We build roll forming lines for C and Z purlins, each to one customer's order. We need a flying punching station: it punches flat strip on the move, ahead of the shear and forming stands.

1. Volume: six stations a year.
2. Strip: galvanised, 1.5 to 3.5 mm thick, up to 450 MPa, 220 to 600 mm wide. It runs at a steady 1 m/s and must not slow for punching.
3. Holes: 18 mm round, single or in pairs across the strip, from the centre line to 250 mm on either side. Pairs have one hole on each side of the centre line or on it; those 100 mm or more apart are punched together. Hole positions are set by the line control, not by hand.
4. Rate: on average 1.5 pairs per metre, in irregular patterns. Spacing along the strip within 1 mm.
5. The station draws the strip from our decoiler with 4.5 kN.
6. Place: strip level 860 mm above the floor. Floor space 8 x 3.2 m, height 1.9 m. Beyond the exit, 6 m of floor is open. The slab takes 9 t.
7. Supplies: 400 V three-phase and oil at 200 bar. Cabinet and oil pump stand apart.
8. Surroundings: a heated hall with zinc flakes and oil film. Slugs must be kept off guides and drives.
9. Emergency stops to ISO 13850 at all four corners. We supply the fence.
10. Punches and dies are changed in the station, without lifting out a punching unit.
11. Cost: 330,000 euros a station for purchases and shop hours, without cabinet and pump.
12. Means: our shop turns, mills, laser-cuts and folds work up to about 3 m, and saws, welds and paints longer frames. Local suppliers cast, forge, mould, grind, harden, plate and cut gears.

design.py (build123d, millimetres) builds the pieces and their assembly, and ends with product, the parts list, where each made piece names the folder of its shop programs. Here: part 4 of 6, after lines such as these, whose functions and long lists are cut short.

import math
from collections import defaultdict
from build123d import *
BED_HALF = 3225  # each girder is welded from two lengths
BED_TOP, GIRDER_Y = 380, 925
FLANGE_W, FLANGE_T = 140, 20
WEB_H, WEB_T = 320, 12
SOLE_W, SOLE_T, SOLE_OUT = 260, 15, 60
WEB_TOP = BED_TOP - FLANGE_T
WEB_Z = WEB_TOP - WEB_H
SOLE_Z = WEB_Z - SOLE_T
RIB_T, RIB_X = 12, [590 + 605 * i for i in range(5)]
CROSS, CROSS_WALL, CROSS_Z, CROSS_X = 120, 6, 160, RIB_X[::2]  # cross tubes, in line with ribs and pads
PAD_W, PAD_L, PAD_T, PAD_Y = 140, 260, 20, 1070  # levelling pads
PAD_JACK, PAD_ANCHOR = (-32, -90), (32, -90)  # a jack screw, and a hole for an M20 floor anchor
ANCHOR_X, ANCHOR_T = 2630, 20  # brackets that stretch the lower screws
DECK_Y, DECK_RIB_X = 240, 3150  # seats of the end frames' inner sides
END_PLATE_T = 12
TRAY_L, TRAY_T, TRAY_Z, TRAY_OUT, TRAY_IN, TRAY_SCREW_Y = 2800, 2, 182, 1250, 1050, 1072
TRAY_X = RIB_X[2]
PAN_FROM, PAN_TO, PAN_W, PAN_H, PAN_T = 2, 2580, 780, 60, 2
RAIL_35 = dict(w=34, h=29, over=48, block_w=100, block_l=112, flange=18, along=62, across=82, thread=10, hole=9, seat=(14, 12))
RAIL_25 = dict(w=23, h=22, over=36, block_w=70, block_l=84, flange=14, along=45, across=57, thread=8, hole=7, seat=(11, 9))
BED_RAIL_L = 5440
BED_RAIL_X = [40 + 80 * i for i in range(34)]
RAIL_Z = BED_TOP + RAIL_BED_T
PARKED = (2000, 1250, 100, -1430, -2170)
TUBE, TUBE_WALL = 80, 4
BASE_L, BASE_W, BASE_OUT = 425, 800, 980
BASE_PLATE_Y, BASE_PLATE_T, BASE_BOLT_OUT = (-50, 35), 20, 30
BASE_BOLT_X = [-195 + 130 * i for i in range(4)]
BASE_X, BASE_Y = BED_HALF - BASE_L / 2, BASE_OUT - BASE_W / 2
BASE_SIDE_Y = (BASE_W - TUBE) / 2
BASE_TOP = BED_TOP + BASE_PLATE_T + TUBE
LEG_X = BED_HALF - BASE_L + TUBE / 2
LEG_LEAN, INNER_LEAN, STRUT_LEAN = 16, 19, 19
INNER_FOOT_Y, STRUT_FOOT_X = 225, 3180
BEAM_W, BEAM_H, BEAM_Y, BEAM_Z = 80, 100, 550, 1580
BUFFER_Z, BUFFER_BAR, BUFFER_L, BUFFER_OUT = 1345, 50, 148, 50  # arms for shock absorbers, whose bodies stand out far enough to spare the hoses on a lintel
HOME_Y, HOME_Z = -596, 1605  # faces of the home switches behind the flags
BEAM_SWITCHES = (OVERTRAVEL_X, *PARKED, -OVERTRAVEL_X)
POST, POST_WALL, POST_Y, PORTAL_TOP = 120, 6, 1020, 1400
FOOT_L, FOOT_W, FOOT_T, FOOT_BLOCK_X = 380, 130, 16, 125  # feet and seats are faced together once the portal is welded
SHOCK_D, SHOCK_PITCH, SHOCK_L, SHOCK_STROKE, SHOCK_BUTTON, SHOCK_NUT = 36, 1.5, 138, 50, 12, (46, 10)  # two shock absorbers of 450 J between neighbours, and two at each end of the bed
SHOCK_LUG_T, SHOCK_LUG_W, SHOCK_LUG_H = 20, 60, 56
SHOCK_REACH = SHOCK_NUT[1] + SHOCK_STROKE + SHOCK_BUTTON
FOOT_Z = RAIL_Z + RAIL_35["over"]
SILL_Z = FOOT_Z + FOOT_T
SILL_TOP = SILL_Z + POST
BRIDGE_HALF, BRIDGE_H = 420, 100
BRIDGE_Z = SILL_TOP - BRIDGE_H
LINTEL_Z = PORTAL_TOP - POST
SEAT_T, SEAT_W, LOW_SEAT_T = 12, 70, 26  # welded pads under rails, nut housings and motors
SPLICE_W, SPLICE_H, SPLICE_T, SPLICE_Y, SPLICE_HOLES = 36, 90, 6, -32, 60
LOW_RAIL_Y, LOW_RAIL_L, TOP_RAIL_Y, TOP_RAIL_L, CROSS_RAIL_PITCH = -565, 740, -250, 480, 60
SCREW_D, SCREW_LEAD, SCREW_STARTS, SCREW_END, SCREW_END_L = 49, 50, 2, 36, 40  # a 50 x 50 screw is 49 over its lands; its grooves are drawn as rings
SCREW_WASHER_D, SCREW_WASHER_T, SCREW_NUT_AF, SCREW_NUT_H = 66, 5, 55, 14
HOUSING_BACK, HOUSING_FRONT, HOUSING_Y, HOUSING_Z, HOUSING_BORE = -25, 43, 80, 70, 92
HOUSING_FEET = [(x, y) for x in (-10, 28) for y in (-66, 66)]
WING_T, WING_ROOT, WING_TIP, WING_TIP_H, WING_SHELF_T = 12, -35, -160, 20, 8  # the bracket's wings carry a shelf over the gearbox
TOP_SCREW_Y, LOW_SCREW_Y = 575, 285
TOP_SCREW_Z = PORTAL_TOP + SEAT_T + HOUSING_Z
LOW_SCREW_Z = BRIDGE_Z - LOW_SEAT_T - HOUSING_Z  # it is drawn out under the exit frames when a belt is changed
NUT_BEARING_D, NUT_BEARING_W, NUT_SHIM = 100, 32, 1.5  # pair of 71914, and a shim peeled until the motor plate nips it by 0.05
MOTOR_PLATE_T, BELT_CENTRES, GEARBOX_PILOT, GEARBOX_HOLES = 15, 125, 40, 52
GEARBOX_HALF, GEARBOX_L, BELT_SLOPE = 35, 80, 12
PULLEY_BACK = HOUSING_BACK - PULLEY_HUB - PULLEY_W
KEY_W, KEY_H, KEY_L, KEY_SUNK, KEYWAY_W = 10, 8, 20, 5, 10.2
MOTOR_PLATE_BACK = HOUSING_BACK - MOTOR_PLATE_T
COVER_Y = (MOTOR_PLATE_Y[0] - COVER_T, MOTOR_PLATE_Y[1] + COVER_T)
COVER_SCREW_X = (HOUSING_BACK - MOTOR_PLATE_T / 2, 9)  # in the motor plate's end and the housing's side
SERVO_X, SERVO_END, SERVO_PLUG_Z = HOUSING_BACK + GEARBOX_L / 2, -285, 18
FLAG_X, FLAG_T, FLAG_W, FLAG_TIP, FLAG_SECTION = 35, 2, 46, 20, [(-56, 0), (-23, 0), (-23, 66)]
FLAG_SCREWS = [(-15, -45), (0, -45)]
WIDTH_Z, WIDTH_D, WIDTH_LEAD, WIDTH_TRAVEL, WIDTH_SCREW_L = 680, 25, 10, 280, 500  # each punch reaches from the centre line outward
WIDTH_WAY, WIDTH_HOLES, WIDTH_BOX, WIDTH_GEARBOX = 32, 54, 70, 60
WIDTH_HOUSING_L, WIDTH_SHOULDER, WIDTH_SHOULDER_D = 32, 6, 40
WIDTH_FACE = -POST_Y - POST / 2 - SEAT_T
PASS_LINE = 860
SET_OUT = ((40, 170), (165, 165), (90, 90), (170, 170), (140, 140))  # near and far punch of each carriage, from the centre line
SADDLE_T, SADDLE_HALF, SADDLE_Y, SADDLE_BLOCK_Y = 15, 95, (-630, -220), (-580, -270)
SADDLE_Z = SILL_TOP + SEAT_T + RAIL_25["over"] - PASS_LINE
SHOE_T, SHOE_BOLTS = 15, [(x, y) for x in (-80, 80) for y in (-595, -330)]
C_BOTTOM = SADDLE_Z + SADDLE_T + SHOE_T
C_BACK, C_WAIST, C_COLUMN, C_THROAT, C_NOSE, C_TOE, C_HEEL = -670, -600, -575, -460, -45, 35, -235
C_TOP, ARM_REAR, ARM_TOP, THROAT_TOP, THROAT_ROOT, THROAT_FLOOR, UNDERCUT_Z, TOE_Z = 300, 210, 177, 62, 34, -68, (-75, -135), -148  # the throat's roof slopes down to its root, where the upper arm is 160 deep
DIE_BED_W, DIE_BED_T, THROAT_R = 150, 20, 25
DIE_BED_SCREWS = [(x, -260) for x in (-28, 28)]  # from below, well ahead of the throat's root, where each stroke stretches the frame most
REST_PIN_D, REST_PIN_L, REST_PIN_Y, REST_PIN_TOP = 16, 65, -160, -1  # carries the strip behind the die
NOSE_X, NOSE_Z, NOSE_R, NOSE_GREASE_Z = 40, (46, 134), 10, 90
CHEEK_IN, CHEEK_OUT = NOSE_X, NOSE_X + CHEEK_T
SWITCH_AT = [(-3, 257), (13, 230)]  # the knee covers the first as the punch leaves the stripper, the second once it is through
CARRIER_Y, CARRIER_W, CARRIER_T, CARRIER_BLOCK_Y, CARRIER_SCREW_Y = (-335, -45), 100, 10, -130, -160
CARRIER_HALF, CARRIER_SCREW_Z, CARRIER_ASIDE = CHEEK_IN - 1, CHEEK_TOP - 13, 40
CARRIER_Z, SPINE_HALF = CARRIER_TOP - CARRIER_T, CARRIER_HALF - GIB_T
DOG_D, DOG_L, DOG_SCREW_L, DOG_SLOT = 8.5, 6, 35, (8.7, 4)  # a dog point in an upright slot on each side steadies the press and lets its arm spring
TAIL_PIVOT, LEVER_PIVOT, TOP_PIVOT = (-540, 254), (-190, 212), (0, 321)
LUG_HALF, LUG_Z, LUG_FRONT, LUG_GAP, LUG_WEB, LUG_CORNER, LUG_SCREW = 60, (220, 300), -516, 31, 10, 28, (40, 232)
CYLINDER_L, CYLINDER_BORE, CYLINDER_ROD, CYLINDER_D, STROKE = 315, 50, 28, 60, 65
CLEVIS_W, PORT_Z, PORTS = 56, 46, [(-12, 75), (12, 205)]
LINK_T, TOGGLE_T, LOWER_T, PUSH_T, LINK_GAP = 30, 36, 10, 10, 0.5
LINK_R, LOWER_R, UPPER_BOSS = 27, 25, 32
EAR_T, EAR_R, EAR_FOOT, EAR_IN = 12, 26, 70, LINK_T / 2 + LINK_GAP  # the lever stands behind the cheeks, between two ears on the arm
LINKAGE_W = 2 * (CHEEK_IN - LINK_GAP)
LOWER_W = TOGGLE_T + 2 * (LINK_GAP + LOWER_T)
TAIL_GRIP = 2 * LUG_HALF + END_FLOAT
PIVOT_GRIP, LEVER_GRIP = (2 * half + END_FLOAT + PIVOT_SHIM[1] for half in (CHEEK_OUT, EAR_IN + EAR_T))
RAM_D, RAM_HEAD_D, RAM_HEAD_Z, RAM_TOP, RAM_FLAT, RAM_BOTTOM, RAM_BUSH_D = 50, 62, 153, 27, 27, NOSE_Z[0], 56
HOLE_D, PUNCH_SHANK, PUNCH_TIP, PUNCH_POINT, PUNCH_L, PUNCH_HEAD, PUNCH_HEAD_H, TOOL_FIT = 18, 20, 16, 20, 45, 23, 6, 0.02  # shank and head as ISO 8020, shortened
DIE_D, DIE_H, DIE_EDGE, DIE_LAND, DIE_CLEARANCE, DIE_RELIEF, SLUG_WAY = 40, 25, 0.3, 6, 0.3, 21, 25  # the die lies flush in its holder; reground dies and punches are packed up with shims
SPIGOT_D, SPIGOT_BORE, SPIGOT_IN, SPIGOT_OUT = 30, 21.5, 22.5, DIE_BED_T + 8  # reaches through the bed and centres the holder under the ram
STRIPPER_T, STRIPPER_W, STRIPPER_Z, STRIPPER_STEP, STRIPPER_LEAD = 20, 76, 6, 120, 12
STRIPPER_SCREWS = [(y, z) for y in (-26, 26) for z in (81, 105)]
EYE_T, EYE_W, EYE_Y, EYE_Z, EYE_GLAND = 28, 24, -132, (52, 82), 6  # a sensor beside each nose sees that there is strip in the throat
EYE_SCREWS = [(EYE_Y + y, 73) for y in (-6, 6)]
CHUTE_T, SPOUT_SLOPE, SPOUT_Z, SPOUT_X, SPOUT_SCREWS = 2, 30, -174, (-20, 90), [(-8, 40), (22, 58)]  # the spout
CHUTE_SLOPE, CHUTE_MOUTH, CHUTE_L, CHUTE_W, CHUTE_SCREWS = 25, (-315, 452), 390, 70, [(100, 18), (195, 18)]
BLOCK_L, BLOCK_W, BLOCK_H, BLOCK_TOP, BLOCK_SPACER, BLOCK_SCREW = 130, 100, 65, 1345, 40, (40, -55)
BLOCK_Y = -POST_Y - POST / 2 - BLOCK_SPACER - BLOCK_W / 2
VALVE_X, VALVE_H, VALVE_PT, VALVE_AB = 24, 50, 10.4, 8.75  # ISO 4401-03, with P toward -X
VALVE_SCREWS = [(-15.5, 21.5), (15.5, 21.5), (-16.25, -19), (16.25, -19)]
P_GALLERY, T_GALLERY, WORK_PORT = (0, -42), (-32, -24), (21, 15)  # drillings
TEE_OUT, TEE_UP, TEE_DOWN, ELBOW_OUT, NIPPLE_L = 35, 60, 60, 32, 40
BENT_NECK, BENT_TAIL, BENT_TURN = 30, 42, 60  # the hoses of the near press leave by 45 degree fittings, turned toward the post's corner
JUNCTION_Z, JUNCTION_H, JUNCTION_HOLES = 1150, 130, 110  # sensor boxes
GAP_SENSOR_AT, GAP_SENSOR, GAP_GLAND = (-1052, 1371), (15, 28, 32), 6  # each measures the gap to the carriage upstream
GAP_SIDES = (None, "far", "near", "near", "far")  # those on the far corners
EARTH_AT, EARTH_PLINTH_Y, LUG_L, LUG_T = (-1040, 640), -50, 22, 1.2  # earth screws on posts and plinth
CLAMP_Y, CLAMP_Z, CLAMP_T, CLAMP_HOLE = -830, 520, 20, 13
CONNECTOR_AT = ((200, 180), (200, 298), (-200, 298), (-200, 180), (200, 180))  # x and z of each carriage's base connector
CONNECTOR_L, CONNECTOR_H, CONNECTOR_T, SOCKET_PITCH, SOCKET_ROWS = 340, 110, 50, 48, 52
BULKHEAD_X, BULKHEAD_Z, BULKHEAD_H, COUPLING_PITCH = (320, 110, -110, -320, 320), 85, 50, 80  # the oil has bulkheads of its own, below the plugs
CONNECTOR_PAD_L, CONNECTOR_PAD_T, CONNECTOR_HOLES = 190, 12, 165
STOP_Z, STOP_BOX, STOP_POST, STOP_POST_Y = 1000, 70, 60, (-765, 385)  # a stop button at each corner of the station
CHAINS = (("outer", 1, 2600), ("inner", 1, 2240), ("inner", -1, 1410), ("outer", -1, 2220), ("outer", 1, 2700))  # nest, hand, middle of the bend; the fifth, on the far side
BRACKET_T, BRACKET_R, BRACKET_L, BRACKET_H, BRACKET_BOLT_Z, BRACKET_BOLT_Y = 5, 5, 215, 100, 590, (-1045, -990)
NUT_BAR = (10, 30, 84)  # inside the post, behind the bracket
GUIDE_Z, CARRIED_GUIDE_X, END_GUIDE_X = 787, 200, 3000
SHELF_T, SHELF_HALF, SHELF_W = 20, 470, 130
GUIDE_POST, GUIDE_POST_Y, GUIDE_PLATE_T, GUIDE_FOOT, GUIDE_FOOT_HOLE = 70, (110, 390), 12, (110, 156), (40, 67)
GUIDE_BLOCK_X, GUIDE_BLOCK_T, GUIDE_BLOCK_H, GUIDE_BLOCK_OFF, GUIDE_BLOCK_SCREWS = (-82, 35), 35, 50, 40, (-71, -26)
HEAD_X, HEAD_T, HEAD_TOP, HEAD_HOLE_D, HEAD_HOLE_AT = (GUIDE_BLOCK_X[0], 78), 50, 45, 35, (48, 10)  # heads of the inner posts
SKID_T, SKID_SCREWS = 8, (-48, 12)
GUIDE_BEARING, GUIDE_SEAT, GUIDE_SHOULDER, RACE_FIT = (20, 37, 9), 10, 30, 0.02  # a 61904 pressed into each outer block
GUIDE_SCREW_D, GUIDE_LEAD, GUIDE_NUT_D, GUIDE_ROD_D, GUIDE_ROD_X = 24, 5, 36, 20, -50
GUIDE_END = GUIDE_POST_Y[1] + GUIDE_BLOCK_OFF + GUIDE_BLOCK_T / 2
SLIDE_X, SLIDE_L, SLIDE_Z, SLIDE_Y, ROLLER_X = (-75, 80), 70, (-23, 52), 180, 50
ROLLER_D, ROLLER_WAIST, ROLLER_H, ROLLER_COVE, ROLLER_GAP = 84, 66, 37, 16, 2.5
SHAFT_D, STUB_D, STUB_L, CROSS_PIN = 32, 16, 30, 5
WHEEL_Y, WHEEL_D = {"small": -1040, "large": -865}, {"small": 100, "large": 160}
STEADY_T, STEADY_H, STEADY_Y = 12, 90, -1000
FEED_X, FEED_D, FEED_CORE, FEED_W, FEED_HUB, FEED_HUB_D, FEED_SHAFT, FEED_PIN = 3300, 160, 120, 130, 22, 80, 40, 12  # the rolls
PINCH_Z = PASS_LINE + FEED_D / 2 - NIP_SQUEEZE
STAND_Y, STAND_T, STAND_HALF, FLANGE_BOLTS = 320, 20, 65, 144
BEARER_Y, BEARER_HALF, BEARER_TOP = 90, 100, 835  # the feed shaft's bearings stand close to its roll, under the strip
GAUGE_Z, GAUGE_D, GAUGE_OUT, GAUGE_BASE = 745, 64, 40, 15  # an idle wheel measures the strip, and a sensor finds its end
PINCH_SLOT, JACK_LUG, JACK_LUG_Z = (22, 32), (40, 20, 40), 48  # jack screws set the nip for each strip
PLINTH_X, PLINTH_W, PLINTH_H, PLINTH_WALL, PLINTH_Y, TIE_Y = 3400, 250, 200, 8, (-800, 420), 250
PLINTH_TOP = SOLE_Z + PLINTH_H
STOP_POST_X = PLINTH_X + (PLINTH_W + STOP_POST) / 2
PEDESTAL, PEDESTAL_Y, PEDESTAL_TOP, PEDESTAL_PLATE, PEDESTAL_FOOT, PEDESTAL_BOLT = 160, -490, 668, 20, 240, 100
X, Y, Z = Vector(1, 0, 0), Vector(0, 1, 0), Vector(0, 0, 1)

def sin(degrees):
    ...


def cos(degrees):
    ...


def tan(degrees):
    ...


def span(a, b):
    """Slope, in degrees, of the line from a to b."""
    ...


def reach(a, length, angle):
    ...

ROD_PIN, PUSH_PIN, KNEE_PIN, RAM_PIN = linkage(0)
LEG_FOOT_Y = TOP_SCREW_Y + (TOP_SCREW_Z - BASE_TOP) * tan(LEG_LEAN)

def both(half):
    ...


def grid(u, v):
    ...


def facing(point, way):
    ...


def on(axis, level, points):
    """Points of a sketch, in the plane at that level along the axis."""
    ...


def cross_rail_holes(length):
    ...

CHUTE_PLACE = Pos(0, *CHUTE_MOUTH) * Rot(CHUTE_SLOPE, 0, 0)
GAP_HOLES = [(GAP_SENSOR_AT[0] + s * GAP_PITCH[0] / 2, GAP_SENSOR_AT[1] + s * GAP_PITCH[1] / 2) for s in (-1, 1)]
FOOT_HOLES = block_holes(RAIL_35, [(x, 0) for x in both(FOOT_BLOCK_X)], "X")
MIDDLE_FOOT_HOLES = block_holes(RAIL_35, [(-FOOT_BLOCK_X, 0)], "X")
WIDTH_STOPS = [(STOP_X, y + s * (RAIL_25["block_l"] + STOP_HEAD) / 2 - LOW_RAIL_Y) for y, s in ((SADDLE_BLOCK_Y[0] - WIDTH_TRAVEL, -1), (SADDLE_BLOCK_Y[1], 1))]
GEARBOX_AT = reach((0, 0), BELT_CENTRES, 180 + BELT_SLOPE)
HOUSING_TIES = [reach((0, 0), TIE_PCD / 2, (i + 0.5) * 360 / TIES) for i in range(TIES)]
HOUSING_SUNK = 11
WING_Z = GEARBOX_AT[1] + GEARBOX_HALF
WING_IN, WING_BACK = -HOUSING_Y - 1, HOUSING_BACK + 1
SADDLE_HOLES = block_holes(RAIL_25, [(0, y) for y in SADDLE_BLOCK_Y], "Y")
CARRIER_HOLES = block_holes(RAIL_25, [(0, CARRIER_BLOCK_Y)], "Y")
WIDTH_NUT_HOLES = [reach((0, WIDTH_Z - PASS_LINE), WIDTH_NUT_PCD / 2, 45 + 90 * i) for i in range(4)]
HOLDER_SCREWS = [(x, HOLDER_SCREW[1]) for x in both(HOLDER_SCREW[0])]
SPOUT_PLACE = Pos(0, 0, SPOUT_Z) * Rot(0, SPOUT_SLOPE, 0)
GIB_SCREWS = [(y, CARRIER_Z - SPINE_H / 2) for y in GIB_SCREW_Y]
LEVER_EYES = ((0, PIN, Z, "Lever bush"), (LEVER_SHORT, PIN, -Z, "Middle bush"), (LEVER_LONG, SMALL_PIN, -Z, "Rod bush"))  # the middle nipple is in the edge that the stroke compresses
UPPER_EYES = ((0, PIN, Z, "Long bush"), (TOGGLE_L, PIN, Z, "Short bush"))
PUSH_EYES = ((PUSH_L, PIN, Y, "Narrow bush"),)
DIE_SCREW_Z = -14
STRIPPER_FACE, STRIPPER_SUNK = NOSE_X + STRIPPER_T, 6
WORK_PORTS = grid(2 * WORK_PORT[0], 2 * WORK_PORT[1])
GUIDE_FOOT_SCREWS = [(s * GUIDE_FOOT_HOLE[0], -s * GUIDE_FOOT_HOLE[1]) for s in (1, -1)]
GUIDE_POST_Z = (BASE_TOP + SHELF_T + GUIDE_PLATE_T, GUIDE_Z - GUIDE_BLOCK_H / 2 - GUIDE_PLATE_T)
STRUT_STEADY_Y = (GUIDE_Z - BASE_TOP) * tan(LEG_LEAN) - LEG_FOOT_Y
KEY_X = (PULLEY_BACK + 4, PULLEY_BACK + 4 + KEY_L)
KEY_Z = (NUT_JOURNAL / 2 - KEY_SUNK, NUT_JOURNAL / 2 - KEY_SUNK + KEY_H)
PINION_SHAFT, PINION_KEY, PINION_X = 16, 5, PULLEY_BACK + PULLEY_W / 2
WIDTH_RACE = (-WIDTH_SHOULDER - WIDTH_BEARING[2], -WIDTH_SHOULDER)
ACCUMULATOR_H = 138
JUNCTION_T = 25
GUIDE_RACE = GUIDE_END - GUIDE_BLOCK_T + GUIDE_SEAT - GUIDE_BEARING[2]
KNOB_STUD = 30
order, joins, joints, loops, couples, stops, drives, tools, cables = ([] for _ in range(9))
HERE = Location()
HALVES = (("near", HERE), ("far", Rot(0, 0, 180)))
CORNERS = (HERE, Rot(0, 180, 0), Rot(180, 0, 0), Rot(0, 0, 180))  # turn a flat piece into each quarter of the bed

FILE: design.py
REAR_CONNECTOR = Pos(-2760, WEB_T / 2 - GIRDER_Y, 240) * Rot(0, 0, 180)
FEED_CONNECTOR = Pos(PLINTH_X + PLINTH_W / 2, -290, SOLE_Z + PLINTH_H / 2) * Rot(0, 0, 90)
UPRIGHT = Rot(0, -90, 0)  # stands a pad on end, with its -X down
ENTRY_BUTTONS = [Pos(STOP_POST_X, y, STOP_Z) * turn * Pos(0, -STOP_POST / 2, 0) * UPRIGHT for y, (_, turn) in zip(STOP_POST_Y, HALVES)]
EXIT_BUTTONS = [Pos(-LEG_X, 0, 0) * turn * Pos(0, -LEG_FOOT_Y, BASE_TOP) * Rot(-LEG_LEAN, 0, 0) * Pos(0, -TUBE / 2, (STOP_Z - BASE_TOP) / cos(LEG_LEAN)) * UPRIGHT for _, turn in HALVES]


def on_web(index, x, z):
    """A place on the outer web, on the side of that carriage's chain."""
    return HALVES[index == 4][1] * Pos(x, -GIRDER_Y - WEB_T / 2, z)


def fit_on_pad(shop, kind, place, grip, screw):
    seat = shop.at(place)
    seat.put(kind, HERE, -Y)
    seat.screw(screw, [(x, -CONNECTOR_PAD_T - grip, 0) for x in both(CONNECTOR_HOLES / 2)], Y)


def fit_earth_lug(bench, point, normal, screw):
    """On a patch that is left unpainted; its lead leaves along -Y."""
    bench.put("Earth lug", Plane(point, x_dir=-Y, z_dir=normal).location, normal, 15)
    bench.screw(screw, [Vector(point) + normal * LUG_T], -normal)


def build_bed(shop):
    """Three welded girders, cross tubes, and the plinth of the feed stand."""
    webs, soles, flanges, tubes, pads = {}, {}, {}, {}, {}

    def weld_pad(x, y, side, host):
        place = Pos(x, y, SOLE_Z) * Rot(0, 0, 180 * (side > 0))
        pads[shop.weld("Levelling pad", place, Y * side, host, travel=200)] = (place * Pos(*PAD_JACK, 0)).position

    for side in (-1, 0, 1):
        for end in (1, -1):
            mate = lambda found: [found[side, 1]] if end < 0 else []
            soles[side, end] = shop.weld("Bottom flange", Pos(end * BED_HALF / 2, side * (GIRDER_Y + SOLE_OUT), SOLE_Z + SOLE_T / 2), Z, *mate(soles))
            webs[side, end] = shop.weld("Web", Pos(end * BED_HALF / 2, side * GIRDER_Y, WEB_Z + WEB_H / 2), Z, soles[side, end], *mate(webs))
    for side in (-1, 1):
        for end in (1, -1):
            for x in CROSS_X:
                tubes[side, end * x] = shop.weld("Cross tube", Pos(end * x, side * GIRDER_Y / 2, CROSS_Z), Z, webs[side, end], webs[0, end], travel=300)
    for (side, end), turn in zip(((-1, 1), (-1, -1), (1, 1), (1, -1)), CORNERS):
        mate = lambda row: [flanges[row, 1]] if end < 0 else []
        flanges[side, end] = shop.weld("Top flange", Pos(0, side * GIRDER_Y, WEB_TOP + FLANGE_T / 2) * turn, Z, webs[side, end], *mate(side))
        if side < 0:
            flanges[0, end] = shop.weld("Middle flange", Pos(0, 0, WEB_TOP + FLANGE_T / 2) * turn, Z, webs[0, end], *mate(0))
        outward = Rot(0, 0, 180 * (side > 0))
        for x in RIB_X:
            shop.weld("Rib", Pos(end * x, side * (GIRDER_Y + WEB_T / 2), 0) * outward, Y * side, webs[side, end], soles[side, end], flanges[side, end], travel=200)
        for x in CROSS_X:
            weld_pad(end * x, side * PAD_Y, side, soles[side, end])
        shop.weld("End plate", Pos(end * (BED_HALF + END_PLATE_T / 2), side * GIRDER_Y, 0), X * end, webs[side, end])
        inward = Rot(0, 0, 180 * (side < 0))
        anchor = shop.weld("Screw anchor", Pos(end * (ANCHOR_X + ANCHOR_T / 2), 0, 0) * inward, Y * side, webs[0, end], travel=100)
        rib = shop.weld("Deck rib", Pos(end * DECK_RIB_X, 0, 0) * inward, Y * side, webs[0, end], travel=100)
        shop.weld("Deck", Pos(0, 0, WEB_TOP + FLANGE_T / 2) * turn * CORNERS[2], Z, flanges[0, end], anchor, rib)
    ties = [shop.weld("Tie tube", Pos(0, side * TIE_Y, CROSS_Z), X, tubes[side, CROSS_X[2]], travel=250) for side in (-1, 1)]
    plinth = shop.weld("Plinth", Pos(PLINTH_X, 0, SOLE_Z + PLINTH_H / 2), X, *ties)
    shop.weld("Pedestal seat", Pos(PLINTH_X, PEDESTAL_Y, PLINTH_TOP), Z, plinth)
    for y, side in zip(PLINTH_Y, (-1, 1)):
        weld_pad(PLINTH_X, y - side * 50, side, plinth)
        stand = shop.weld("Stand plate", Pos(0, side * (STAND_Y + STAND_T / 2) - STAND_T / 2, 0), Z, plinth)
        shop.weld("Jack lug", Pos(FEED_X, side * (STAND_Y - JACK_LUG[2] / 2), PINCH_Z + JACK_LUG_Z), Y * -side, stand)
        shop.weld("Bearing plate", Pos(0, side * (BEARER_Y + STAND_T / 2), 0), Z, plinth)
    posts = [shop.weld("Stop post", Pos(STOP_POST_X, y, 0), X, plinth) for y in STOP_POST_Y]
    blocks = [("Base connector", REAR_CONNECTOR, webs[-1, -1]), ("Base connector", FEED_CONNECTOR, plinth)]
    for index, (at, x) in enumerate(zip(CONNECTOR_AT, BULKHEAD_X)):
        web = webs[1, -1] if index == 4 else webs[-1, 1 if x > 0 else -1]
        blocks += [("Base connector", on_web(index, *at), web), ("Oil bulkhead", on_web(index, x, BULKHEAD_Z), web)]
    for place, host in [block[1:] for block in blocks] + list(zip(ENTRY_BUTTONS, posts)):
        shop.at(place).weld("Connector pad", HERE, -Y, host, travel=150)
    for kind, place, _ in blocks:
        fit_on_pad(shop, kind, place, CONNECTOR_T, "Cap screw M6x60")
    for place in ENTRY_BUTTONS:
        fit_on_pad(shop, "Stop button", place, 4, "Cap screw M6x12")
    fit_earth_lug(shop, (PLINTH_X + PLINTH_W / 2, EARTH_PLINTH_Y, SOLE_Z + PLINTH_H / 2), X, "Cap screw M6x10")
    shop.step([shop.copy("Levelling nut", Pos(point)) for point in pads.values()], Z, 20)
    jacks = shop.screw("Bolt M20x40", [(point.X, point.Y, 40) for point in pads.values()], -Z)
    for row in (-1, 0, 1):
        resin = shop.put("Rail bed", Pos(0, row * GIRDER_Y, BED_TOP), in_place="poured")
        joins.extend([resin, flanges[row, end], "glue"] for end in (1, -1))
    return list(pads) + jacks


def fit_rails_and_trays(shop):
    for y in (-GIRDER_Y, 0, GIRDER_Y):
        shop.put("Bed rail", Pos(0, y, RAIL_Z), Z)
        shop.screw("Cap screw M8x35", [(s * x, y, RAIL_Z + RAIL_35["h"] - RAIL_35["seat"][1]) for x in BED_RAIL_X for s in (1, -1)], -Z)
    for turn, ends in ((HERE, (1, -1)), (HALVES[1][1], (1,))):
        for end in ends:
            tray = shop.at(turn * Pos(end * TRAY_X, 0, 0))
            tray.put("Chain tray", HERE, -Y, 220)
            tray.screw("Button screw M6x12", [(x - TRAY_X, -TRAY_SCREW_Y, TRAY_Z + TRAY_T) for x in RIB_X[::2]], -Z)
    for _, turn in HALVES:
        for y in both(GIRDER_Y / 2):
            pan = shop.at(turn * Pos(0, y, CROSS_Z + CROSS / 2))
            pan.put("Slug pan", HERE, Z, 220)
            pan.screw("Button screw M6x8", [(x, 0, PAN_T) for x in CROSS_X[:2]], -Z)


def weld_portal(bench, number):
    bridge = bench.put("Bridge", Pos(0, 0, BRIDGE_Z + BRIDGE_H / 2))
    bench.weld("Middle foot", Pos(0, 0, FOOT_Z), -Z, bridge)
    found = {"bridge": bridge}
    for side, turn in HALVES:
        half = bench.at(turn)
        sill = half.weld("Sill", Pos(0, 0, SILL_Z + POST / 2), -Y, bridge)
        upright = half.aside(f"post {number} {side}")
        post = upright.put("Post", Pos(0, -POST_Y, 0))
        if (side == "far") == (number == 5):
            upright.weld("Nut bar", Pos(CHAINS[number - 1][1] * (POST - 2 * POST_WALL - NUT_BAR[0]) / 2, -POST_Y, BRACKET_BOLT_Z), -Z, post, travel=170)
        half.fit(upright, Z, 60)
        joins.append([post, sill, "weld"])
        lintel = half.weld("Lintel", Pos(0, 0, LINTEL_Z + POST / 2), Z, post, *([found["near"]["lintel"]] if side == "far" else []))
        foot = half.weld("Foot", Pos(0, -GIRDER_Y, FOOT_Z), -Z, sill)
        _, striker = (half.weld(kind, Pos(end * (FOOT_L - SHOCK_LUG_T) / 2, -GIRDER_Y, SILL_Z + SHOCK_LUG_H / 2), Z, foot) for kind, end in (("Shock lug", 1), ("Striker", -1)))
        found[side] = dict(post=post, lintel=lintel, striker=striker)
        half.weld("Low rail seat", Pos(0, LOW_RAIL_Y, SILL_TOP), Z, sill, bridge)
        half.weld("Top rail seat", Pos(0, TOP_RAIL_Y, LINTEL_Z) * Rot(0, 180, 0), -Z, lintel)
        half.weld("Motor seat", Pos(0, WIDTH_FACE, WIDTH_Z), -Y, post)
        sign = -1 if side == "near" else 1
        bench.weld("Housing seat", Pos(0, sign * TOP_SCREW_Y, PORTAL_TOP), Z, lintel)
        bench.weld("Low housing seat", Pos(0, sign * LOW_SCREW_Y, BRIDGE_Z - LOW_SEAT_T), -Z, bridge)
    bench.weld("Valve spacer", Pos(0, -POST_Y - POST / 2 - BLOCK_SPACER / 2, BLOCK_TOP + BLOCK_SCREW[1]), -Y, found["near"]["post"])
    if number == 1:
        bench.weld("Carried shelf", Pos(CARRIED_GUIDE_X, 0, BASE_TOP), X, bridge)
        bench.weld("Post steady", Pos(CARRIED_GUIDE_X, STEADY_Y, GUIDE_Z), X, found["near"]["post"])
    for side, turn in HALVES:
        lug = bench.at(turn * Pos(FOOT_L / 2, -GIRDER_Y, SILL_Z + SHOCK_LUG_H / 2))
        found[side]["shock"] = lug.put("Shock absorber", facing((SHOCK_NUT[1], 0, 0), X), X, SHOCK_L)
        lug.put("Shock nut", facing((0, 0, 0), X), X, SHOCK_REACH + 5)
    bench.put("Splice plate", Pos(POST / 2, SPLICE_Y, LINTEL_Z + POST / 2), X)
    bench.screw("Sunk screw M6x12", [(POST / 2 + SPLICE_T, SPLICE_Y, LINTEL_Z + POST / 2 + z) for z in both(SPLICE_HOLES / 2)], -X)
    return found


def build_nut_drive(bench, name, hand):
    """Housing, bearings, driven nut, bracket, belt and servo, built aside; the servo lies toward -Y, or toward +Y if hand is -1."""
    drive, nut_body, motor_body = bench.aside(name), f"{name} nut", f"{name} motor"
    rolled, turned_over = (HERE, HERE) if hand > 0 else (Rot(180, 0, 0), Rot(0, 0, 180))
    drive.put("Nut housing")
    drive.put("Bearing shim", Pos(HOUSING_BACK + NUT_BEARING_W, 0, 0), -X, 40)
    drive.step([drive.copy("Nut bearing inner", body=nut_body), drive.copy("Nut bearing outer")], -X, 40)
    nut = drive.put("Ball nut", HERE, X, 170, nut_body)
    drive.put("Motor plate", Pos(HOUSING_BACK - MOTOR_PLATE_T / 2, 0, 0) * turned_over, -X, 70)
    bracket = drive.aside(f"{name} bracket")
    front = bracket.put("Bracket plate", Pos(HOUSING_FRONT + WING_T / 2, 0, 0) * turned_over)
    ledge = bracket.weld("Bracket shelf", Pos(0, 0, WING_Z + WING_SHELF_T / 2) * rolled, -X, front)
    bracket.weld("Bracket gusset", Pos(WING_BACK + WING_T / 2, 0, 0) * turned_over, Z, ledge)
    drive.fit(bracket, X, 120)
    drive.screw("Cap screw M6x90", on("X", HOUSING_FRONT + WING_T, HOUSING_TIES), -X)
    motor = drive.at(Pos(0, hand * GEARBOX_AT[0], GEARBOX_AT[1]))
    servo = motor.step([motor.copy("Travel servo", rolled), motor.copy("Travel output", body=motor_body)], X, 130)
    motor.screw("Cap screw M6x25", on("X", MOTOR_PLATE_BACK, grid(GEARBOX_HOLES, GEARBOX_HOLES)), X)
    motor.screw("Bolt M8x20", [(SERVO_X, 0, GEARBOX_HALF + WING_SHELF_T)], -Z)
    pinion = motor.put("Motor pulley", HERE, -X, 30, motor_body)
    motor.screw("Set screw M5x10", [(PINION_X, 0, PINION_SHAFT / 2 + 12)], -Z, motor_body)
    drive.put("Key", Pos(sum(KEY_X) / 2, 0, KEY_Z[0]), Z, 12, nut_body)
    pulley = drive.put("Nut pulley", Plane((PULLEY_BACK, 0, 0), x_dir=Z, z_dir=X).location, -X, 65, nut_body)
    drive.put("Nut locknut", facing((PULLEY_BACK, 0, 0), -X), -X, 20, nut_body)
    belt = drive.put("Belt", Rot(hand * BELT_SLOPE, 0, 0) * rolled, in_place="wound")  # slipped over both pulleys and tensioned in the motor's slots; it is changed with the long screw drawn out at the exit
    cover = drive.at(rolled)
    cover.put("Belt cover", HERE, -X, 140)
    for x, y, way in zip(COVER_SCREW_X, COVER_Y, (Y, -Y)):
        cover.screw("Button screw M6x12", [(x, y, 0)], way)
    drive.joint(nut_body, "hinge", nut_body, (0, 0, 0), X)
    motor.joint(motor_body, "hinge", motor_body, (PULLEY_BACK, 0, 0), X)
    couples.append({"follows": motor_body, "drive": nut_body, "between": [pinion, pulley], "belt": belt})
    return drive, nut, servo


def along(a, b, x=0):
    """Places a link with its first eye on a and its length toward b."""
    return Pos(x, *a) * Rot(span(a, b), 0, 0)


def build_linkage(press, name):
    """Ram, toggle, push links and lever, pinned together aside."""
    links = press.aside(f"{name} linkage")

    def pin_at(p):
        return facing((0, *p), X)

    def bushed(bench, kind, place, way, eyes):
        link = bench.put(kind, place, way)
        for y, _, out, bush_kind in eyes:
            bench.press(bush_kind, place * Plane((0, y, 0), x_dir=out, z_dir=X).location, way if way.X else X, 85, link)
            bench.at(place).put("Grease nipple", facing(Y * y + out * LINK_R, out), out, 8)
        return link

    ram = links.at(body=f"{name} ram")
    ram.press("Short bush", Plane((0, *RAM_PIN), x_dir=Y, z_dir=X).location, X, 45, ram.put("Ram"))
    ram.put("Grease nipple", facing((0, RAM_HEAD_D / 2, RAM_PIN[1]), Y), Y, 8)
    bushed(links.at(body=f"{name} upper link"), "Upper link", along(TOP_PIVOT, KNEE_PIN), Z, UPPER_EYES)
    lower = links.at(body=f"{name} lower links")
    pair = [lower.put("Lower link", along(KNEE_PIN, RAM_PIN, s * (LOWER_W - LOWER_T) / 2), X * s) for s in (1, -1)]
    lower.press("Ram pin", pin_at(RAM_PIN), X, 70, *pair)
    lower.press("Link pin", pin_at(KNEE_PIN), X, 85, *pair)
    bushed(links.at(body=f"{name} lever"), "Lever", along(LEVER_PIVOT, ROD_PIN), -Y, LEVER_EYES)
    push = links.at(body=f"{name} push links")
    pair = [bushed(push, "Push link", along(PUSH_PIN, KNEE_PIN, s * (LINKAGE_W - PUSH_T) / 2), X * s, PUSH_EYES) for s in (1, -1)]
    push.press("Link pin", pin_at(PUSH_PIN), X, 85, *pair)
    press.fit(links, Z, 370)


def fit_tools(press, name):
    """Die, punch and stripper go in from the front with the ram up, as they do at a change of tools."""
    def from_the_front(lift):
        return [press.way(Z * lift), press.way(Y * 130)]

    bed = press.aside(f"{name} bed")
    bed.press("Rest pin", Pos(0, REST_PIN_Y, REST_PIN_TOP - REST_PIN_L), Z, 25, bed.put("Die bed"))
    press.fit(bed, X, DIE_BED_W + 10)
    press.screw("Cap screw M12x160", on("Z", C_BOTTOM, DIE_BED_SCREWS), Z)
    holder = press.aside(f"{name} holder")
    holder.press("Die spigot", HERE, -Z, 30, holder.put("Die holder"))
    press.fit(holder, None, 0, path=from_the_front(SPIGOT_OUT + 1))
    press.screw("Cap screw M10x120", on("Z", TOE_Z, HOLDER_SCREWS), Z)
    press.put("Die", path=from_the_front(DIE_H + 1))
    press.screw("Set screw M8x12", [(0, DIE_D / 2 + 12, DIE_SCREW_Z)], -Y)
    tool = press.at(body=f"{name} ram").aside(f"{name} tool")
    punch = tool.put("Punch")
    tool.put("Punch nut", HERE, -Z, 45)
    press.fit(tool, None, 0, path=from_the_front(0.5 - PUNCH_TIP))
    stripper = press.aside(f"{name} stripper")
    foot = stripper.put("Stripper foot")
    for _, turn in HALVES:
        stripper.at(turn).weld("Stripper plate", HERE, X, foot)
    press.fit(stripper, None, 0, path=from_the_front(0.5 - STRIPPER_Z))
    for side in (1, -1):
        press.screw("Cap screw M6x25", on("X", side * (STRIPPER_FACE - STRIPPER_SUNK), STRIPPER_SCREWS), X * -side)
    spout = press.at(SPOUT_PLACE)
    spout.put("Slug spout", HERE, Y, 70)
    spout.screw("Button screw M6x12", on("Y", C_TOE + CHUTE_T, SPOUT_SCREWS), -Y)
    return punch


def pin_and_clip(bench, kind, p, half, grip):
    pin = bench.put(kind, facing((half, *p), -X), X, grip + 10)
    large = kind in ("Pivot pin", "Lever pin")
    if large:
        bench.put("Pivot shim", facing((-half, *p), -X), -X, 12)
    joins.append([bench.put("Large circlip" if large else "Small circlip", facing((half - grip, *p), -X), -X, 10), pin, "snap"])


def build_press(bench, name, entry):
    """One C-frame with its tools, linkage and cylinder, built aside; entry is the side, along X, from which the strip comes."""
    press = bench.aside(name)
    frame = press.put("C frame")
    press.weld("Shoe", HERE, -Z, frame)
    for kind, side in (("Cheek", entry), ("Switch cheek", -entry)):
        press.weld("Lever ear", Pos(side * (EAR_IN + EAR_T / 2), 0, 0), Z, frame)
        press.weld(kind, Pos(min(side * CHEEK_IN, side * CHEEK_OUT), 0, 0), X * side, frame)
    press.put("Cylinder lug", HERE, Z, 90)
    press.screw("Cap screw M10x80", [(x, LUG_FRONT, LUG_SCREW[1]) for x in both(LUG_SCREW[0])], -Y)
    press.press("Ram bush", HERE, Z, 330, frame)
    press.put("Grease nipple", facing((0, C_TOE, NOSE_GREASE_Z), Y), Y, 8)
    build_linkage(press, name)
    cylinder = press.step([press.copy(kind, along(TAIL_PIVOT, ROD_PIN), f"{name} {body}") for kind, body in (("Cylinder barrel", "barrel"), ("Piston rod", "rod"))], Z, 100)
    pin_and_clip(press, "Tail pin", TAIL_PIVOT, LUG_HALF, TAIL_GRIP)
    pin_and_clip(press, "Lever pin", LEVER_PIVOT, EAR_IN + EAR_T, LEVER_GRIP)
    pin_and_clip(press, "Pivot pin", TOP_PIVOT, CHEEK_OUT, PIVOT_GRIP)
    pin_and_clip(press.at(body=f"{name} rod"), "Clevis pin", ROD_PIN, CLEVIS_W / 2, CLEVIS_W)
    punch = fit_tools(press, name)
    away = X * -entry
    press.step([press.copy("Proximity switch", facing(p, away)) for p in on("X", -entry * (CHEEK_IN + 1), SWITCH_AT)], away, 25)
    press.step([press.copy("Switch nut", facing(p, away)) for p in on("X", -entry * CHEEK_OUT, SWITCH_AT)], away, 30)
    press.put("Strip sensor", Pos(entry * NOSE_X, EYE_Y, 0) * HALVES[entry < 0][1], -away)
    press.screw("Cap screw M4x35", on("X", entry * (NOSE_X + EYE_T), EYE_SCREWS), away)
    nut = press.put("Width nut", Pos(0, C_WAIST, WIDTH_Z - PASS_LINE), -Y)
    press.screw("Cap screw M6x20", on("Y", C_WAIST - 10, WIDTH_NUT_HOLES), Y)

    for part, pivot, carrier in (("barrel", TAIL_PIVOT, None), ("lever", LEVER_PIVOT, None), ("push links", PUSH_PIN, f"{name} lever"),
                                 ("upper link", TOP_PIVOT, None), ("lower links", KNEE_PIN, f"{name} upper link")):
        press.joint(f"{name} {part}", "hinge", f"{name} {part}", (0, *pivot), X, carrier)
    press.joint(f"{name} stroke", "slide", f"{name} rod", (0, *TAIL_PIVOT), (0, *reach((0, 0), 1, span(TAIL_PIVOT, ROD_PIN))), f"{name} barrel", range=[0, STROKE])
    press.joint(f"{name} ram", "slide", f"{name} ram", (0, 0, NOSE_Z[0]), -Z)
    for a, b, p in (("rod", "lever", ROD_PIN), ("push links", "lower links", KNEE_PIN), ("lower links", "ram", RAM_PIN)):
        loops.append({"between": [f"{name} {a}", f"{name} {b}"], "at": press.point((0, *p)), "axis": press.way(X)})
    stops.extend({"joint": f"{name} stroke", "at": end, "between": cylinder} for end in (0, STROKE))
    drives.append({"joint": f"{name} stroke", "by": cylinder, "rated": 39000, "peak": 41000, "speed": 470})  # bore 50 at 200 and 210 bar
    tools.append({"on": punch, "at": press.point((0, 0, PUNCH_TIP)), "payload_kg": 2})  # a ram carries only its tool
    return press, nut

def fit_press(half, name, out, entry, after):
    """Cross rails, saddle, press and width drive in one half of a portal."""
    slide = half.at(Pos(0, -out, PASS_LINE), name)
    low_z, top_z, across = SILL_TOP + SEAT_T, LINTEL_Z - SEAT_T, Rot(0, 0, 90)
    sunk = RAIL_25["h"] - RAIL_25["seat"][1]
    half.put("Low rail", Pos(0, LOW_RAIL_Y, low_z) * across, Z)
    half.screw("Cap screw M6x20", [(0, LOW_RAIL_Y + y, low_z + sunk) for y in cross_rail_holes(LOW_RAIL_L)], -Z)
    blocks = [slide.put("Cross block", Pos(0, y, low_z - PASS_LINE) * across, Y, out - y - 130) for y in SADDLE_BLOCK_Y]
    heads = half.screw("Cap screw M10x10", [(x, LOW_RAIL_Y + y, low_z) for x, y in WIDTH_STOPS], -Z)
    slide.put("Saddle", HERE, Z)
    slide.screw("Sunk screw M8x25", on("Z", SADDLE_Z + SADDLE_T, SADDLE_HOLES), -Z)
    half.put("Top rail", Pos(0, TOP_RAIL_Y, top_z) * Rot(0, 180, 0) * across, -Z)
    half.screw("Cap screw M6x20", [(0, TOP_RAIL_Y + y, top_z - sunk) for y in cross_rail_holes(TOP_RAIL_L)], Z)
    hanging = [slide.put("Cross block", Pos(0, CARRIER_BLOCK_Y, top_z - PASS_LINE) * Rot(0, 180, 0) * across, -Y, 410 - out), slide.put("Top carrier", HERE, -Z),
               *slide.screw("Sunk screw M8x20", on("Z", CARRIER_Z, CARRIER_HOLES), Z)]
    press, nut = build_press(slide, name, entry)
    slide.fit(press, X, 220, aside={copy: slide.way((0, -CARRIER_ASIDE, 0)) for copy in hanging})
    slide.screw("Cap screw M10x30", on("Z", C_BOTTOM, SHOE_BOLTS), -Z)
    for side in (1, -1):
        slide.put(f"{'Right' if side > 0 else 'Left'} carrier bar", path=[slide.way(Y * -60), slide.way(X * side * 60)])
        slide.screw("Cap screw M6x20", on("X", side * CARRIER_HALF, GIB_SCREWS), X * -side)
        slide.put("Dog screw", facing((side * (CARRIER_HALF - DOG_SLOT[1]), CARRIER_SCREW_Y, CARRIER_SCREW_Z), X * side), X * side, DOG_SCREW_L)
        slide.put("Dog nut", facing((side * CHEEK_OUT, CARRIER_SCREW_Y, CARRIER_SCREW_Z), X * side), X * side, 15)

    seat, spindle = half.at(Pos(0, WIDTH_FACE, WIDTH_Z)), f"{name} screw"
    unit = seat.aside(spindle)
    screw = unit.put("Width screw", body=spindle)
    unit.step([unit.copy("Width bearing inner", body=spindle), unit.copy("Width bearing outer")], -Y, 80)
    unit.put("Width locknut", facing((0, WIDTH_RACE[0], 0), -Y), -Y, 55, spindle)
    unit.put("Width housing", HERE, Y, WIDTH_SCREW_L + 40)
    seat.fit(unit, -Y, WIDTH_SCREW_L + 10)
    servo = seat.step([seat.copy("Width servo"), seat.copy("Width output", body=spindle)], -Y, 50)
    seat.screw("Cap screw M6x100", on("Y", -WIDTH_HOUSING_L - WIDTH_GEARBOX, grid(WIDTH_HOLES, WIDTH_HOLES)), Y)
    ends = [out - WIDTH_TRAVEL, out]
    half.joint(f"{name} width", "slide", name, (0, LOW_RAIL_Y, low_z), Y, range=ends, after=after)  # the other press stands back when this one comes to the centre line
    seat.joint(spindle, "hinge", spindle, (0, 0, 0), Y)
    stops.extend({"joint": f"{name} width", "at": end, "between": [block, head]} for end, block, head in zip(ends, blocks, heads))
    couples.append({"follows": spindle, "drive": f"{name} width", "ratio": -360 / WIDTH_LEAD, "between": [screw, nut], "unit": True})
    drives.append({"joint": f"{name} width", "by": servo, "rated": 3200, "peak": 4500, "speed": 100, "brake": True})  # 1.3 N m through 5:1 on a lead of 10; the driver limits the peak


BENT_PLACES = [Plane((x, y, -BLOCK_H), x_dir=(cos(BENT_TURN), sin(BENT_TURN), 0), z_dir=-Z).location for x, y in WORK_PORTS[2:]]


def fit_valve_block(bench, hand):
    block = bench.at(Pos(0, BLOCK_Y, BLOCK_TOP))
    port = lambda side, gallery: Plane((side * BLOCK_L / 2, *gallery), x_dir=Z, z_dir=X * side).location
    block.put("Valve block", HERE, -Y)
    block.screw("Cap screw M8x110", [(x, -BLOCK_W / 2, BLOCK_SCREW[1]) for x in both(BLOCK_SCREW[0])], Y)
    block.step([block.copy("Drilling plug", facing((x, -BLOCK_W / 2, T_GALLERY[1]), -Y)) for x in both(VALVE_X + VALVE_PT)], -Y, 10)
    block.step([block.copy("Port plug", port(-hand, gallery)) for gallery in (P_GALLERY, T_GALLERY)], X * -hand, 15)
    block.step([block.copy("Hose nipple", facing(p, -Z)) for p in on("Z", -BLOCK_H, WORK_PORTS[:2])], -Z, 15)
    for place in BENT_PLACES[::-1]:
        block.put("Bent fitting", place, -Z, 15)
    block.step([block.copy("Valve", turn * Pos(VALVE_X, 0, 0)) for _, turn in HALVES], Z)
    block.screw("Cap screw M5x60", [(side * (VALVE_X + x), side * y, VALVE_H) for side in (1, -1) for x, y in VALVE_SCREWS], -Z)
    for gallery in (T_GALLERY, P_GALLERY):
        block.put("Stud fitting", port(hand, gallery), X * hand, 15)
    block.put("Return elbow", port(hand, T_GALLERY), X * hand, 15)
    block.put("Pressure tee", port(hand, P_GALLERY), X * hand, 15)
    top = Pos(hand * (BLOCK_L / 2 + TEE_OUT), 0, P_GALLERY[1] + TEE_UP)
    block.put("Accumulator", top, Z, 20)
    block.put("Gas cap", top * Pos(0, 0, ACCUMULATOR_H), Z, 15)


def fit_guide(bench, name, posts, wheel):
    """Two waisted rollers, set about the middle by one handwheel."""
    spindle = f"{name} screw"
    seats = [(side * y, side if y == GUIDE_POST_Y[1] else -side) for y in posts for side in (-1, 1)]
    for y, offset in seats:
        post = bench.at(Pos(0, y, 0)).aside(f"{name} post at {y}")
        foot = post.put("Guide foot", Pos(0, 0, BASE_TOP + SHELF_T))
        tube = post.weld("Guide post", HERE, Z, foot)
        cap = post.weld("Guide cap", Pos(0, 0, GUIDE_POST_Z[1] + GUIDE_PLATE_T / 2) * Rot(180 * (offset < 0), 0, 0), Z, tube)
        for out in (-X, Y * offset):
            post.weld("Guide gusset", Plane(out * GUIDE_POST / 2 + Z * GUIDE_POST_Z[1], x_dir=out, z_dir=Z).location, out, tube, cap)
        bench.fit(post, X if len(posts) > 1 else Z, 150)
        bench.screw("Cap screw M8x25", [(a, y + b, GUIDE_POST_Z[0]) for a, b in GUIDE_FOOT_SCREWS], -Z)
    level = bench.at(Pos(0, 0, GUIDE_Z))
    unit = level.aside(name)
    screw = unit.put("Guide screw", body=spindle)
    unit.put("Guide rod", Pos(GUIDE_ROD_X, 0, 0), Z)
    blocks, rollers, slides = {}, [], []
    block_y = [y + offset * GUIDE_BLOCK_OFF for y, offset in seats]
    for side, hand in (("near", -1), ("far", 1)):
        for y in (y for y in block_y if 0 < y * hand < SLIDE_Y):
            blocks[side, "inner"] = unit.put("Guide head", Pos(0, y, 0), Y * hand, 450)
        body, roller_body = f"{name} {side} slide", f"{name} {side} roller"
        slide = unit.at(Pos(0, hand * SLIDE_Y, 0), body).aside(body)
        slides.append(slide.put("Guide slide"))
        nut = slide.put("Guide nut", HERE, Y, SLIDE_L + 5)
        slide.screw("Set screw M10x30", [(0, 0, GUIDE_NUT_D / 2 + 30)], -Z)
        roller = slide.at(Pos(ROLLER_X, 0, SLIDE_Z[1] + ROLLER_GAP), roller_body).aside(roller_body)
        rollers.append(roller.put("Guide roller"))
        _, race = roller.step([roller.copy("Roller bearing inner", body=body), roller.copy("Roller bearing outer")], -Z, 35)
        joins.append([race, rollers[-1], "press"])
        slide.put("Roller spacer", Pos(ROLLER_X, 0, SLIDE_Z[1]), Z, 20)
        slide.fit(roller, Z, 60)
        slide.put("Roller screw", Pos(ROLLER_X, 0, SLIDE_Z[1]), Z, 65)
        unit.fit(slide, Y * hand, 350)
        journal = facing((0, hand * GUIDE_RACE, 0), Y * hand)
        _, race = unit.step([unit.copy("Guide bearing inner", journal, spindle), unit.copy("Guide bearing outer", journal)], Y * hand, 70)
        blocks[side, "outer"] = unit.press("Guide block", Pos(0, hand * (GUIDE_END - GUIDE_BLOCK_T / 2), 0) * Rot(180 * (hand > 0), 0, 0), Y * hand, 70, race)
        level.joint(body, "slide", body, (0, hand * SLIDE_Y, 0), Y * hand)
        slide.joint(roller_body, "hinge", roller_body, (ROLLER_X, 0, SLIDE_Z[1]), Z)
        couples.append({"follows": body, "drive": name, "ratio": GUIDE_LEAD / 360, "between": [nut, screw], "unit": True})
    level.fit(unit, Z, 100)
    level.screw("Cap screw M8x60", [(x, y, GUIDE_BLOCK_H / 2) for y in block_y for x in GUIDE_BLOCK_SCREWS], -Z)
    level.screw("Set screw M8x12", [(GUIDE_ROD_X, y, GUIDE_ROD_D / 2 + 12) for y in block_y[-2:]], -Z)
    for y in block_y[:-2]:
        level.put("Skid plate", Pos(0, y, 0), Z, 30)
        level.screw("Sunk screw M6x20", [(x, y, HEAD_TOP + SKID_T) for x in SKID_SCREWS], -Z)
    knob = level.put("Clamp knob", facing((GUIDE_BEARING[0] / 2, GUIDE_BLOCK_T / 2 - GUIDE_END, 0), X), X, KNOB_STUD)
    turning = level.at(body=spindle)
    shaft = turning.put("Long wheel shaft" if wheel == "small" else "Short wheel shaft", HERE, -Y, 620)
    crank = turning.put(f"{wheel.capitalize()} handwheel", Pos(0, WHEEL_Y[wheel], 0), -Y, 40)
    for y, stub in ((WHEEL_Y[wheel] + STUB_L / 2, crank), (-GUIDE_END - 0.2 - STUB_L / 2, screw)):
        turning.press("Shaft pin", Pos(0, y, -SHAFT_D / 2), Z, 35, shaft, stub)  # shaft and stub are reamed together for the m6 pin
    inmost = GUIDE_POST_Y[0] - GUIDE_BLOCK_OFF + HEAD_T / 2 + SLIDE_L / 2 if len(posts) > 1 else ROLLER_D / 2
    ends = [(y - SLIDE_Y) * 360 / GUIDE_LEAD for y in (inmost, GUIDE_END - GUIDE_BLOCK_T - SLIDE_L / 2)]
    level.joint(name, "hinge", spindle, (0, -GUIDE_END, 0), Y, range=ends, holds_by=[knob, screw])  # the knob is slackened to turn the wheel and tightened after
    stops.append({"joint": name, "at": ends[0], "between": [slides[0], blocks["near", "inner"]] if len(posts) > 1 else rollers})
    stops.append({"joint": name, "at": ends[1], "between": [slides[0], blocks["near", "outer"]]})


def build_carriage(shop, index):
    number, name = index + 1, f"carriage {index + 1}"
    nest, hand, _ = CHAINS[index]
    runs = shop.at(Pos(PARKED[index], 0, 0), name)
    seats = [(x, y) for y in both(GIRDER_Y) for x in both(FOOT_BLOCK_X)] + [(-FOOT_BLOCK_X, 0)]
    runs.step([runs.copy("Bed block", Pos(x, y, RAIL_Z)) for x, y in seats], -X, PARKED[index] + BED_RAIL_L / 2 + FOOT_L / 2)
    bench = runs.aside(name)
    found = weld_portal(bench, number)
    for k, (side, turn) in enumerate(HALVES):
        stood_back = {f"press {number} {HALVES[1 - k][0]} width": SET_OUT[index][1 - k] - WIDTH_TRAVEL}
        fit_press(bench.at(turn), f"press {number} {side}", SET_OUT[index][k], 1 - 2 * k, stood_back)
    for side, turn in HALVES:
        chute, over_the_shelf = bench.at(turn * CHUTE_PLACE), [Y * 260, Z * 50] * ((number, side) == (1, "near"))
        chute.put("Slug chute", path=[bench.at(turn).way(move) for move in (*over_the_shelf, X * 220)])
        chute.screw("Button screw M6x8", on("X", POST / 2 + CHUTE_T, CHUTE_SCREWS), -X)
    motors = []
    for level, y, z, up in (("top", TOP_SCREW_Y, TOP_SCREW_Z, 1), ("low", LOW_SCREW_Y, LOW_SCREW_Z, -1)):
        for side, sign in (("near", -1), ("far", 1)):
            seat = bench.at(Pos(0, sign * y, z) * Rot(180 * (up < 0), 0, 0))
            drive, nut, servo = build_nut_drive(seat, f"drive {number} {level} {side}", -sign * up)
            seat.fit(drive, Z, 80)
            seat.screw("Cap screw M10x140", on("Z", HOUSING_Z - HOUSING_SUNK, HOUSING_FEET), -Z)
            if (level, side) == ("top", "near"):
                flag = seat.at(Pos(FLAG_X, 0, HOUSING_Z))
                flag.put("Flag", HERE, Z)
                flag.screw("Cap screw M5x10", on("Z", FLAG_T, FLAG_SCREWS), -Z)
            screw = f"{level.capitalize()} screw-{1 if sign < 0 else 2}"
            couples.insert(0, {"follows": f"{drive.name} nut", "drive": f"travel {number}", "ratio": 360 / SCREW_LEAD, "between": [nut, screw], "unit": True})
            motors += servo
    fit_valve_block(bench, 1 if index < 2 else -1)
    for _, turn in HALVES:
        bench.at(turn).put("Junction box", Pos(-POST / 2, -POST_Y, JUNCTION_Z), -X)
        bench.at(turn).screw("Cap screw M5x30", [(-POST / 2 - JUNCTION_T, -POST_Y, JUNCTION_Z + z) for z in both(JUNCTION_HOLES / 2)], X)
    if GAP_SIDES[index]:
        sign, (y, z) = 1 if GAP_SIDES[index] == "near" else -1, GAP_SENSOR_AT
        bench.put("Gap sensor", Pos((POST + GAP_SENSOR[0]) / 2, sign * y, z) * Rot(180 * (sign < 0), 0, 0), X)
        bench.screw("Cap screw M4x20", [(POST / 2 + GAP_SENSOR[0], sign * y, z) for y, z in GAP_HOLES], -X)
    fed = bench.at(HALVES[index == 4][1])
    fed.put("Cable clamp", Pos(hand * POST / 2, CLAMP_Y, CLAMP_Z) * Rot(0, 0, 180 * (hand < 0)), X * hand)
    fed.screw("Cap screw M6x30", [(hand * (POST / 2 + CLAMP_T), CLAMP_Y, CLAMP_Z)], X * -hand)
    fed.put(f"{nest.capitalize()} {'right' if hand > 0 else 'left'} bracket", HERE, X * hand)
    fed.screw("Bolt M8x20", [(hand * (POST / 2 + BRACKET_T), y, BRACKET_BOLT_Z) for y in BRACKET_BOLT_Y], X * -hand)
    fit_earth_lug(fed, (hand * POST / 2, *EARTH_AT), X * hand, "Cap screw M6x8")
    if number == 1:
        fit_guide(bench.at(Pos(CARRIED_GUIDE_X, 0, 0)), "carried guide", GUIDE_POST_Y, "small")
    runs.fit(bench, Z, 300)
    runs.screw("Cap screw M10x30", [(x, y + side * GIRDER_Y, SILL_Z) for side in (1, -1) for x, y in FOOT_HOLES], -Z)
    runs.screw("Cap screw M10x50", on("Z", BRIDGE_Z, MIDDLE_FOOT_HOLES), -Z)
    drives.append({"joint": f"travel {number}", "by": motors[:2], "rated": 2700, "peak": 8100, "speed": 1000, "brake": True})
    return found


def stretch_screws(shop, kind, y, z, half):
    for side in (-1, 1):
        screw = shop.at(Pos(0, side * y, z) * Rot(-90 * side, 0, 0))
        screw.put(kind, HERE, -X, 2 * half + 100)  # it is wound through its five nuts on a sleeve that keeps their balls in
        for end in (1, -1):
            screw.put("Key", Pos(end * (half - KEY_L / 2), 0, SCREW_D / 2 - KEY_SUNK), X * end)
            screw.put("Screw washer", facing((end * half, 0, 0), X * end), X * end)
            for nut in range(2):
                screw.put("Screw nut", facing((end * (half + SCREW_WASHER_T + nut * SCREW_NUT_H), 0, 0), X * end), X * end)


def erect_frames(shop):
    """Four tripods, the two overhead beams and the shelves of the end guides: one weldment."""
    bench = shop.aside("end frames")
    legs, inner_sides, buffers, bolts = defaultdict(list), defaultdict(list), {}, []
    for side, turn in HALVES:
        half = bench.at(turn)
        for end in (1, -1):
            base = half.at(Pos(end * BASE_X, -BASE_Y, BASE_TOP - TUBE / 2))
            sides = []
            for s in (1, -1):
                about = Rot(0, 0, 180 * (s < 0))
                plate = base.put("Base plate", about * Pos(0, -BASE_SIDE_Y, -TUBE / 2 - BASE_PLATE_T), Z)
                sides.append(base.weld("Base side", about * Pos(0, -BASE_SIDE_Y, 0), Z, plate, travel=100))
                bolts += [(turn * Pos(end * BASE_X + x, -BASE_Y - s * (BASE_SIDE_Y + BASE_BOLT_OUT), WEB_TOP)).position for x in BASE_BOLT_X[::1 if s > 0 else 3]]
            back, front = (base.weld("Base end", Pos(s * (BASE_L - TUBE) / 2, 0, 0) * Rot(0, 0, 90 * s), X * s, *sides) for s in (-end, end))
            leg = half.weld("Outer leg", Pos(end * LEG_X, -LEG_FOOT_Y, BASE_TOP) * Rot(-LEG_LEAN, 0, 0), Z, back)
            half.weld("Screw sleeve", Plane((end * LEG_X, -TOP_SCREW_Y, TOP_SCREW_Z), x_dir=-Y, z_dir=X).location, X * end, leg, travel=90)
            half.weld("Inner leg", Pos(end * LEG_X, -INNER_FOOT_Y, BASE_TOP) * Rot(INNER_LEAN, 0, 0), Y, back, leg)
            strut_copy = half.weld("Right strut" if end > 0 else "Left strut", Pos(end * STRUT_FOOT_X, -LEG_FOOT_Y, BASE_TOP) * Rot(-LEG_LEAN, 0, 0) * Rot(0, -end * STRUT_LEAN, 0), X * end, front, leg)
            root = (end * (LEG_X - TUBE / 2), (BUFFER_Z - BASE_TOP) * tan(LEG_LEAN) - LEG_FOOT_Y, BUFFER_Z)
            arm = facing(root, X * -end)
            tube = half.weld("Buffer arm", arm, X * -end, leg)
            half.weld("Shock lug", Pos(*root) * Pos(-end * (BUFFER_L + SHOCK_LUG_T / 2), 0, 0), X * -end, tube)
            if side == "near":
                half.weld("Strut steady", Pos(end * END_GUIDE_X, STRUT_STEADY_Y, GUIDE_Z) * Rot(0, 0, 180 * (end < 0)), -Y, strut_copy, travel=80)
            legs[side].append(leg)
            inner_sides[end if side == "near" else -end].append(sides[1])
            buffers[side, end] = turn * arm * Pos(0, 0, BUFFER_L + SHOCK_LUG_T)
        half.weld(f"{side.capitalize()} beam", Pos(0, -BEAM_Y, BEAM_Z + BEAM_H / 2), Z, *legs[side])
    for end in (1, -1):
        bench.weld("End shelf", Pos(end * END_GUIDE_X, 0, BASE_TOP), Z, *inner_sides[end])
    for place, leg in zip(EXIT_BUTTONS, (legs["near"][1], legs["far"][0])):
        bench.at(place).weld("Connector pad", HERE, -Y, leg)
    for place in EXIT_BUTTONS:
        fit_on_pad(bench, "Stop button", place, 4, "Cap screw M6x12")
    for kind, y, way in (("Proximity switch", HOME_Y, Y), ("Switch nut", -BEAM_Y - BEAM_W / 2, -Y)):
        bench.step([bench.copy(kind, facing((x + FLAG_X, y, HOME_Z), way)) for x in BEAM_SWITCHES], -Y, 45)
    shop.fit(bench, Z, 1300)
    for point in bolts:
        shop.screw("Bolt M12x35", [point], Z)
    shocks = {}
    for key, place in buffers.items():
        lug = shop.at(place)
        shocks[key] = lug.put("Shock absorber", Pos(0, 0, BUFFER_OUT), Z, SHOCK_L)
        lug.put("Shock nut", HERE, Z, BUFFER_OUT + SHOCK_REACH)
    return shocks


GAUGE_SEATS = [Pos(FEED_X - BEARER_HALF, y, GAUGE_Z) for y in both(BEARER_Y + STAND_T / 2)]
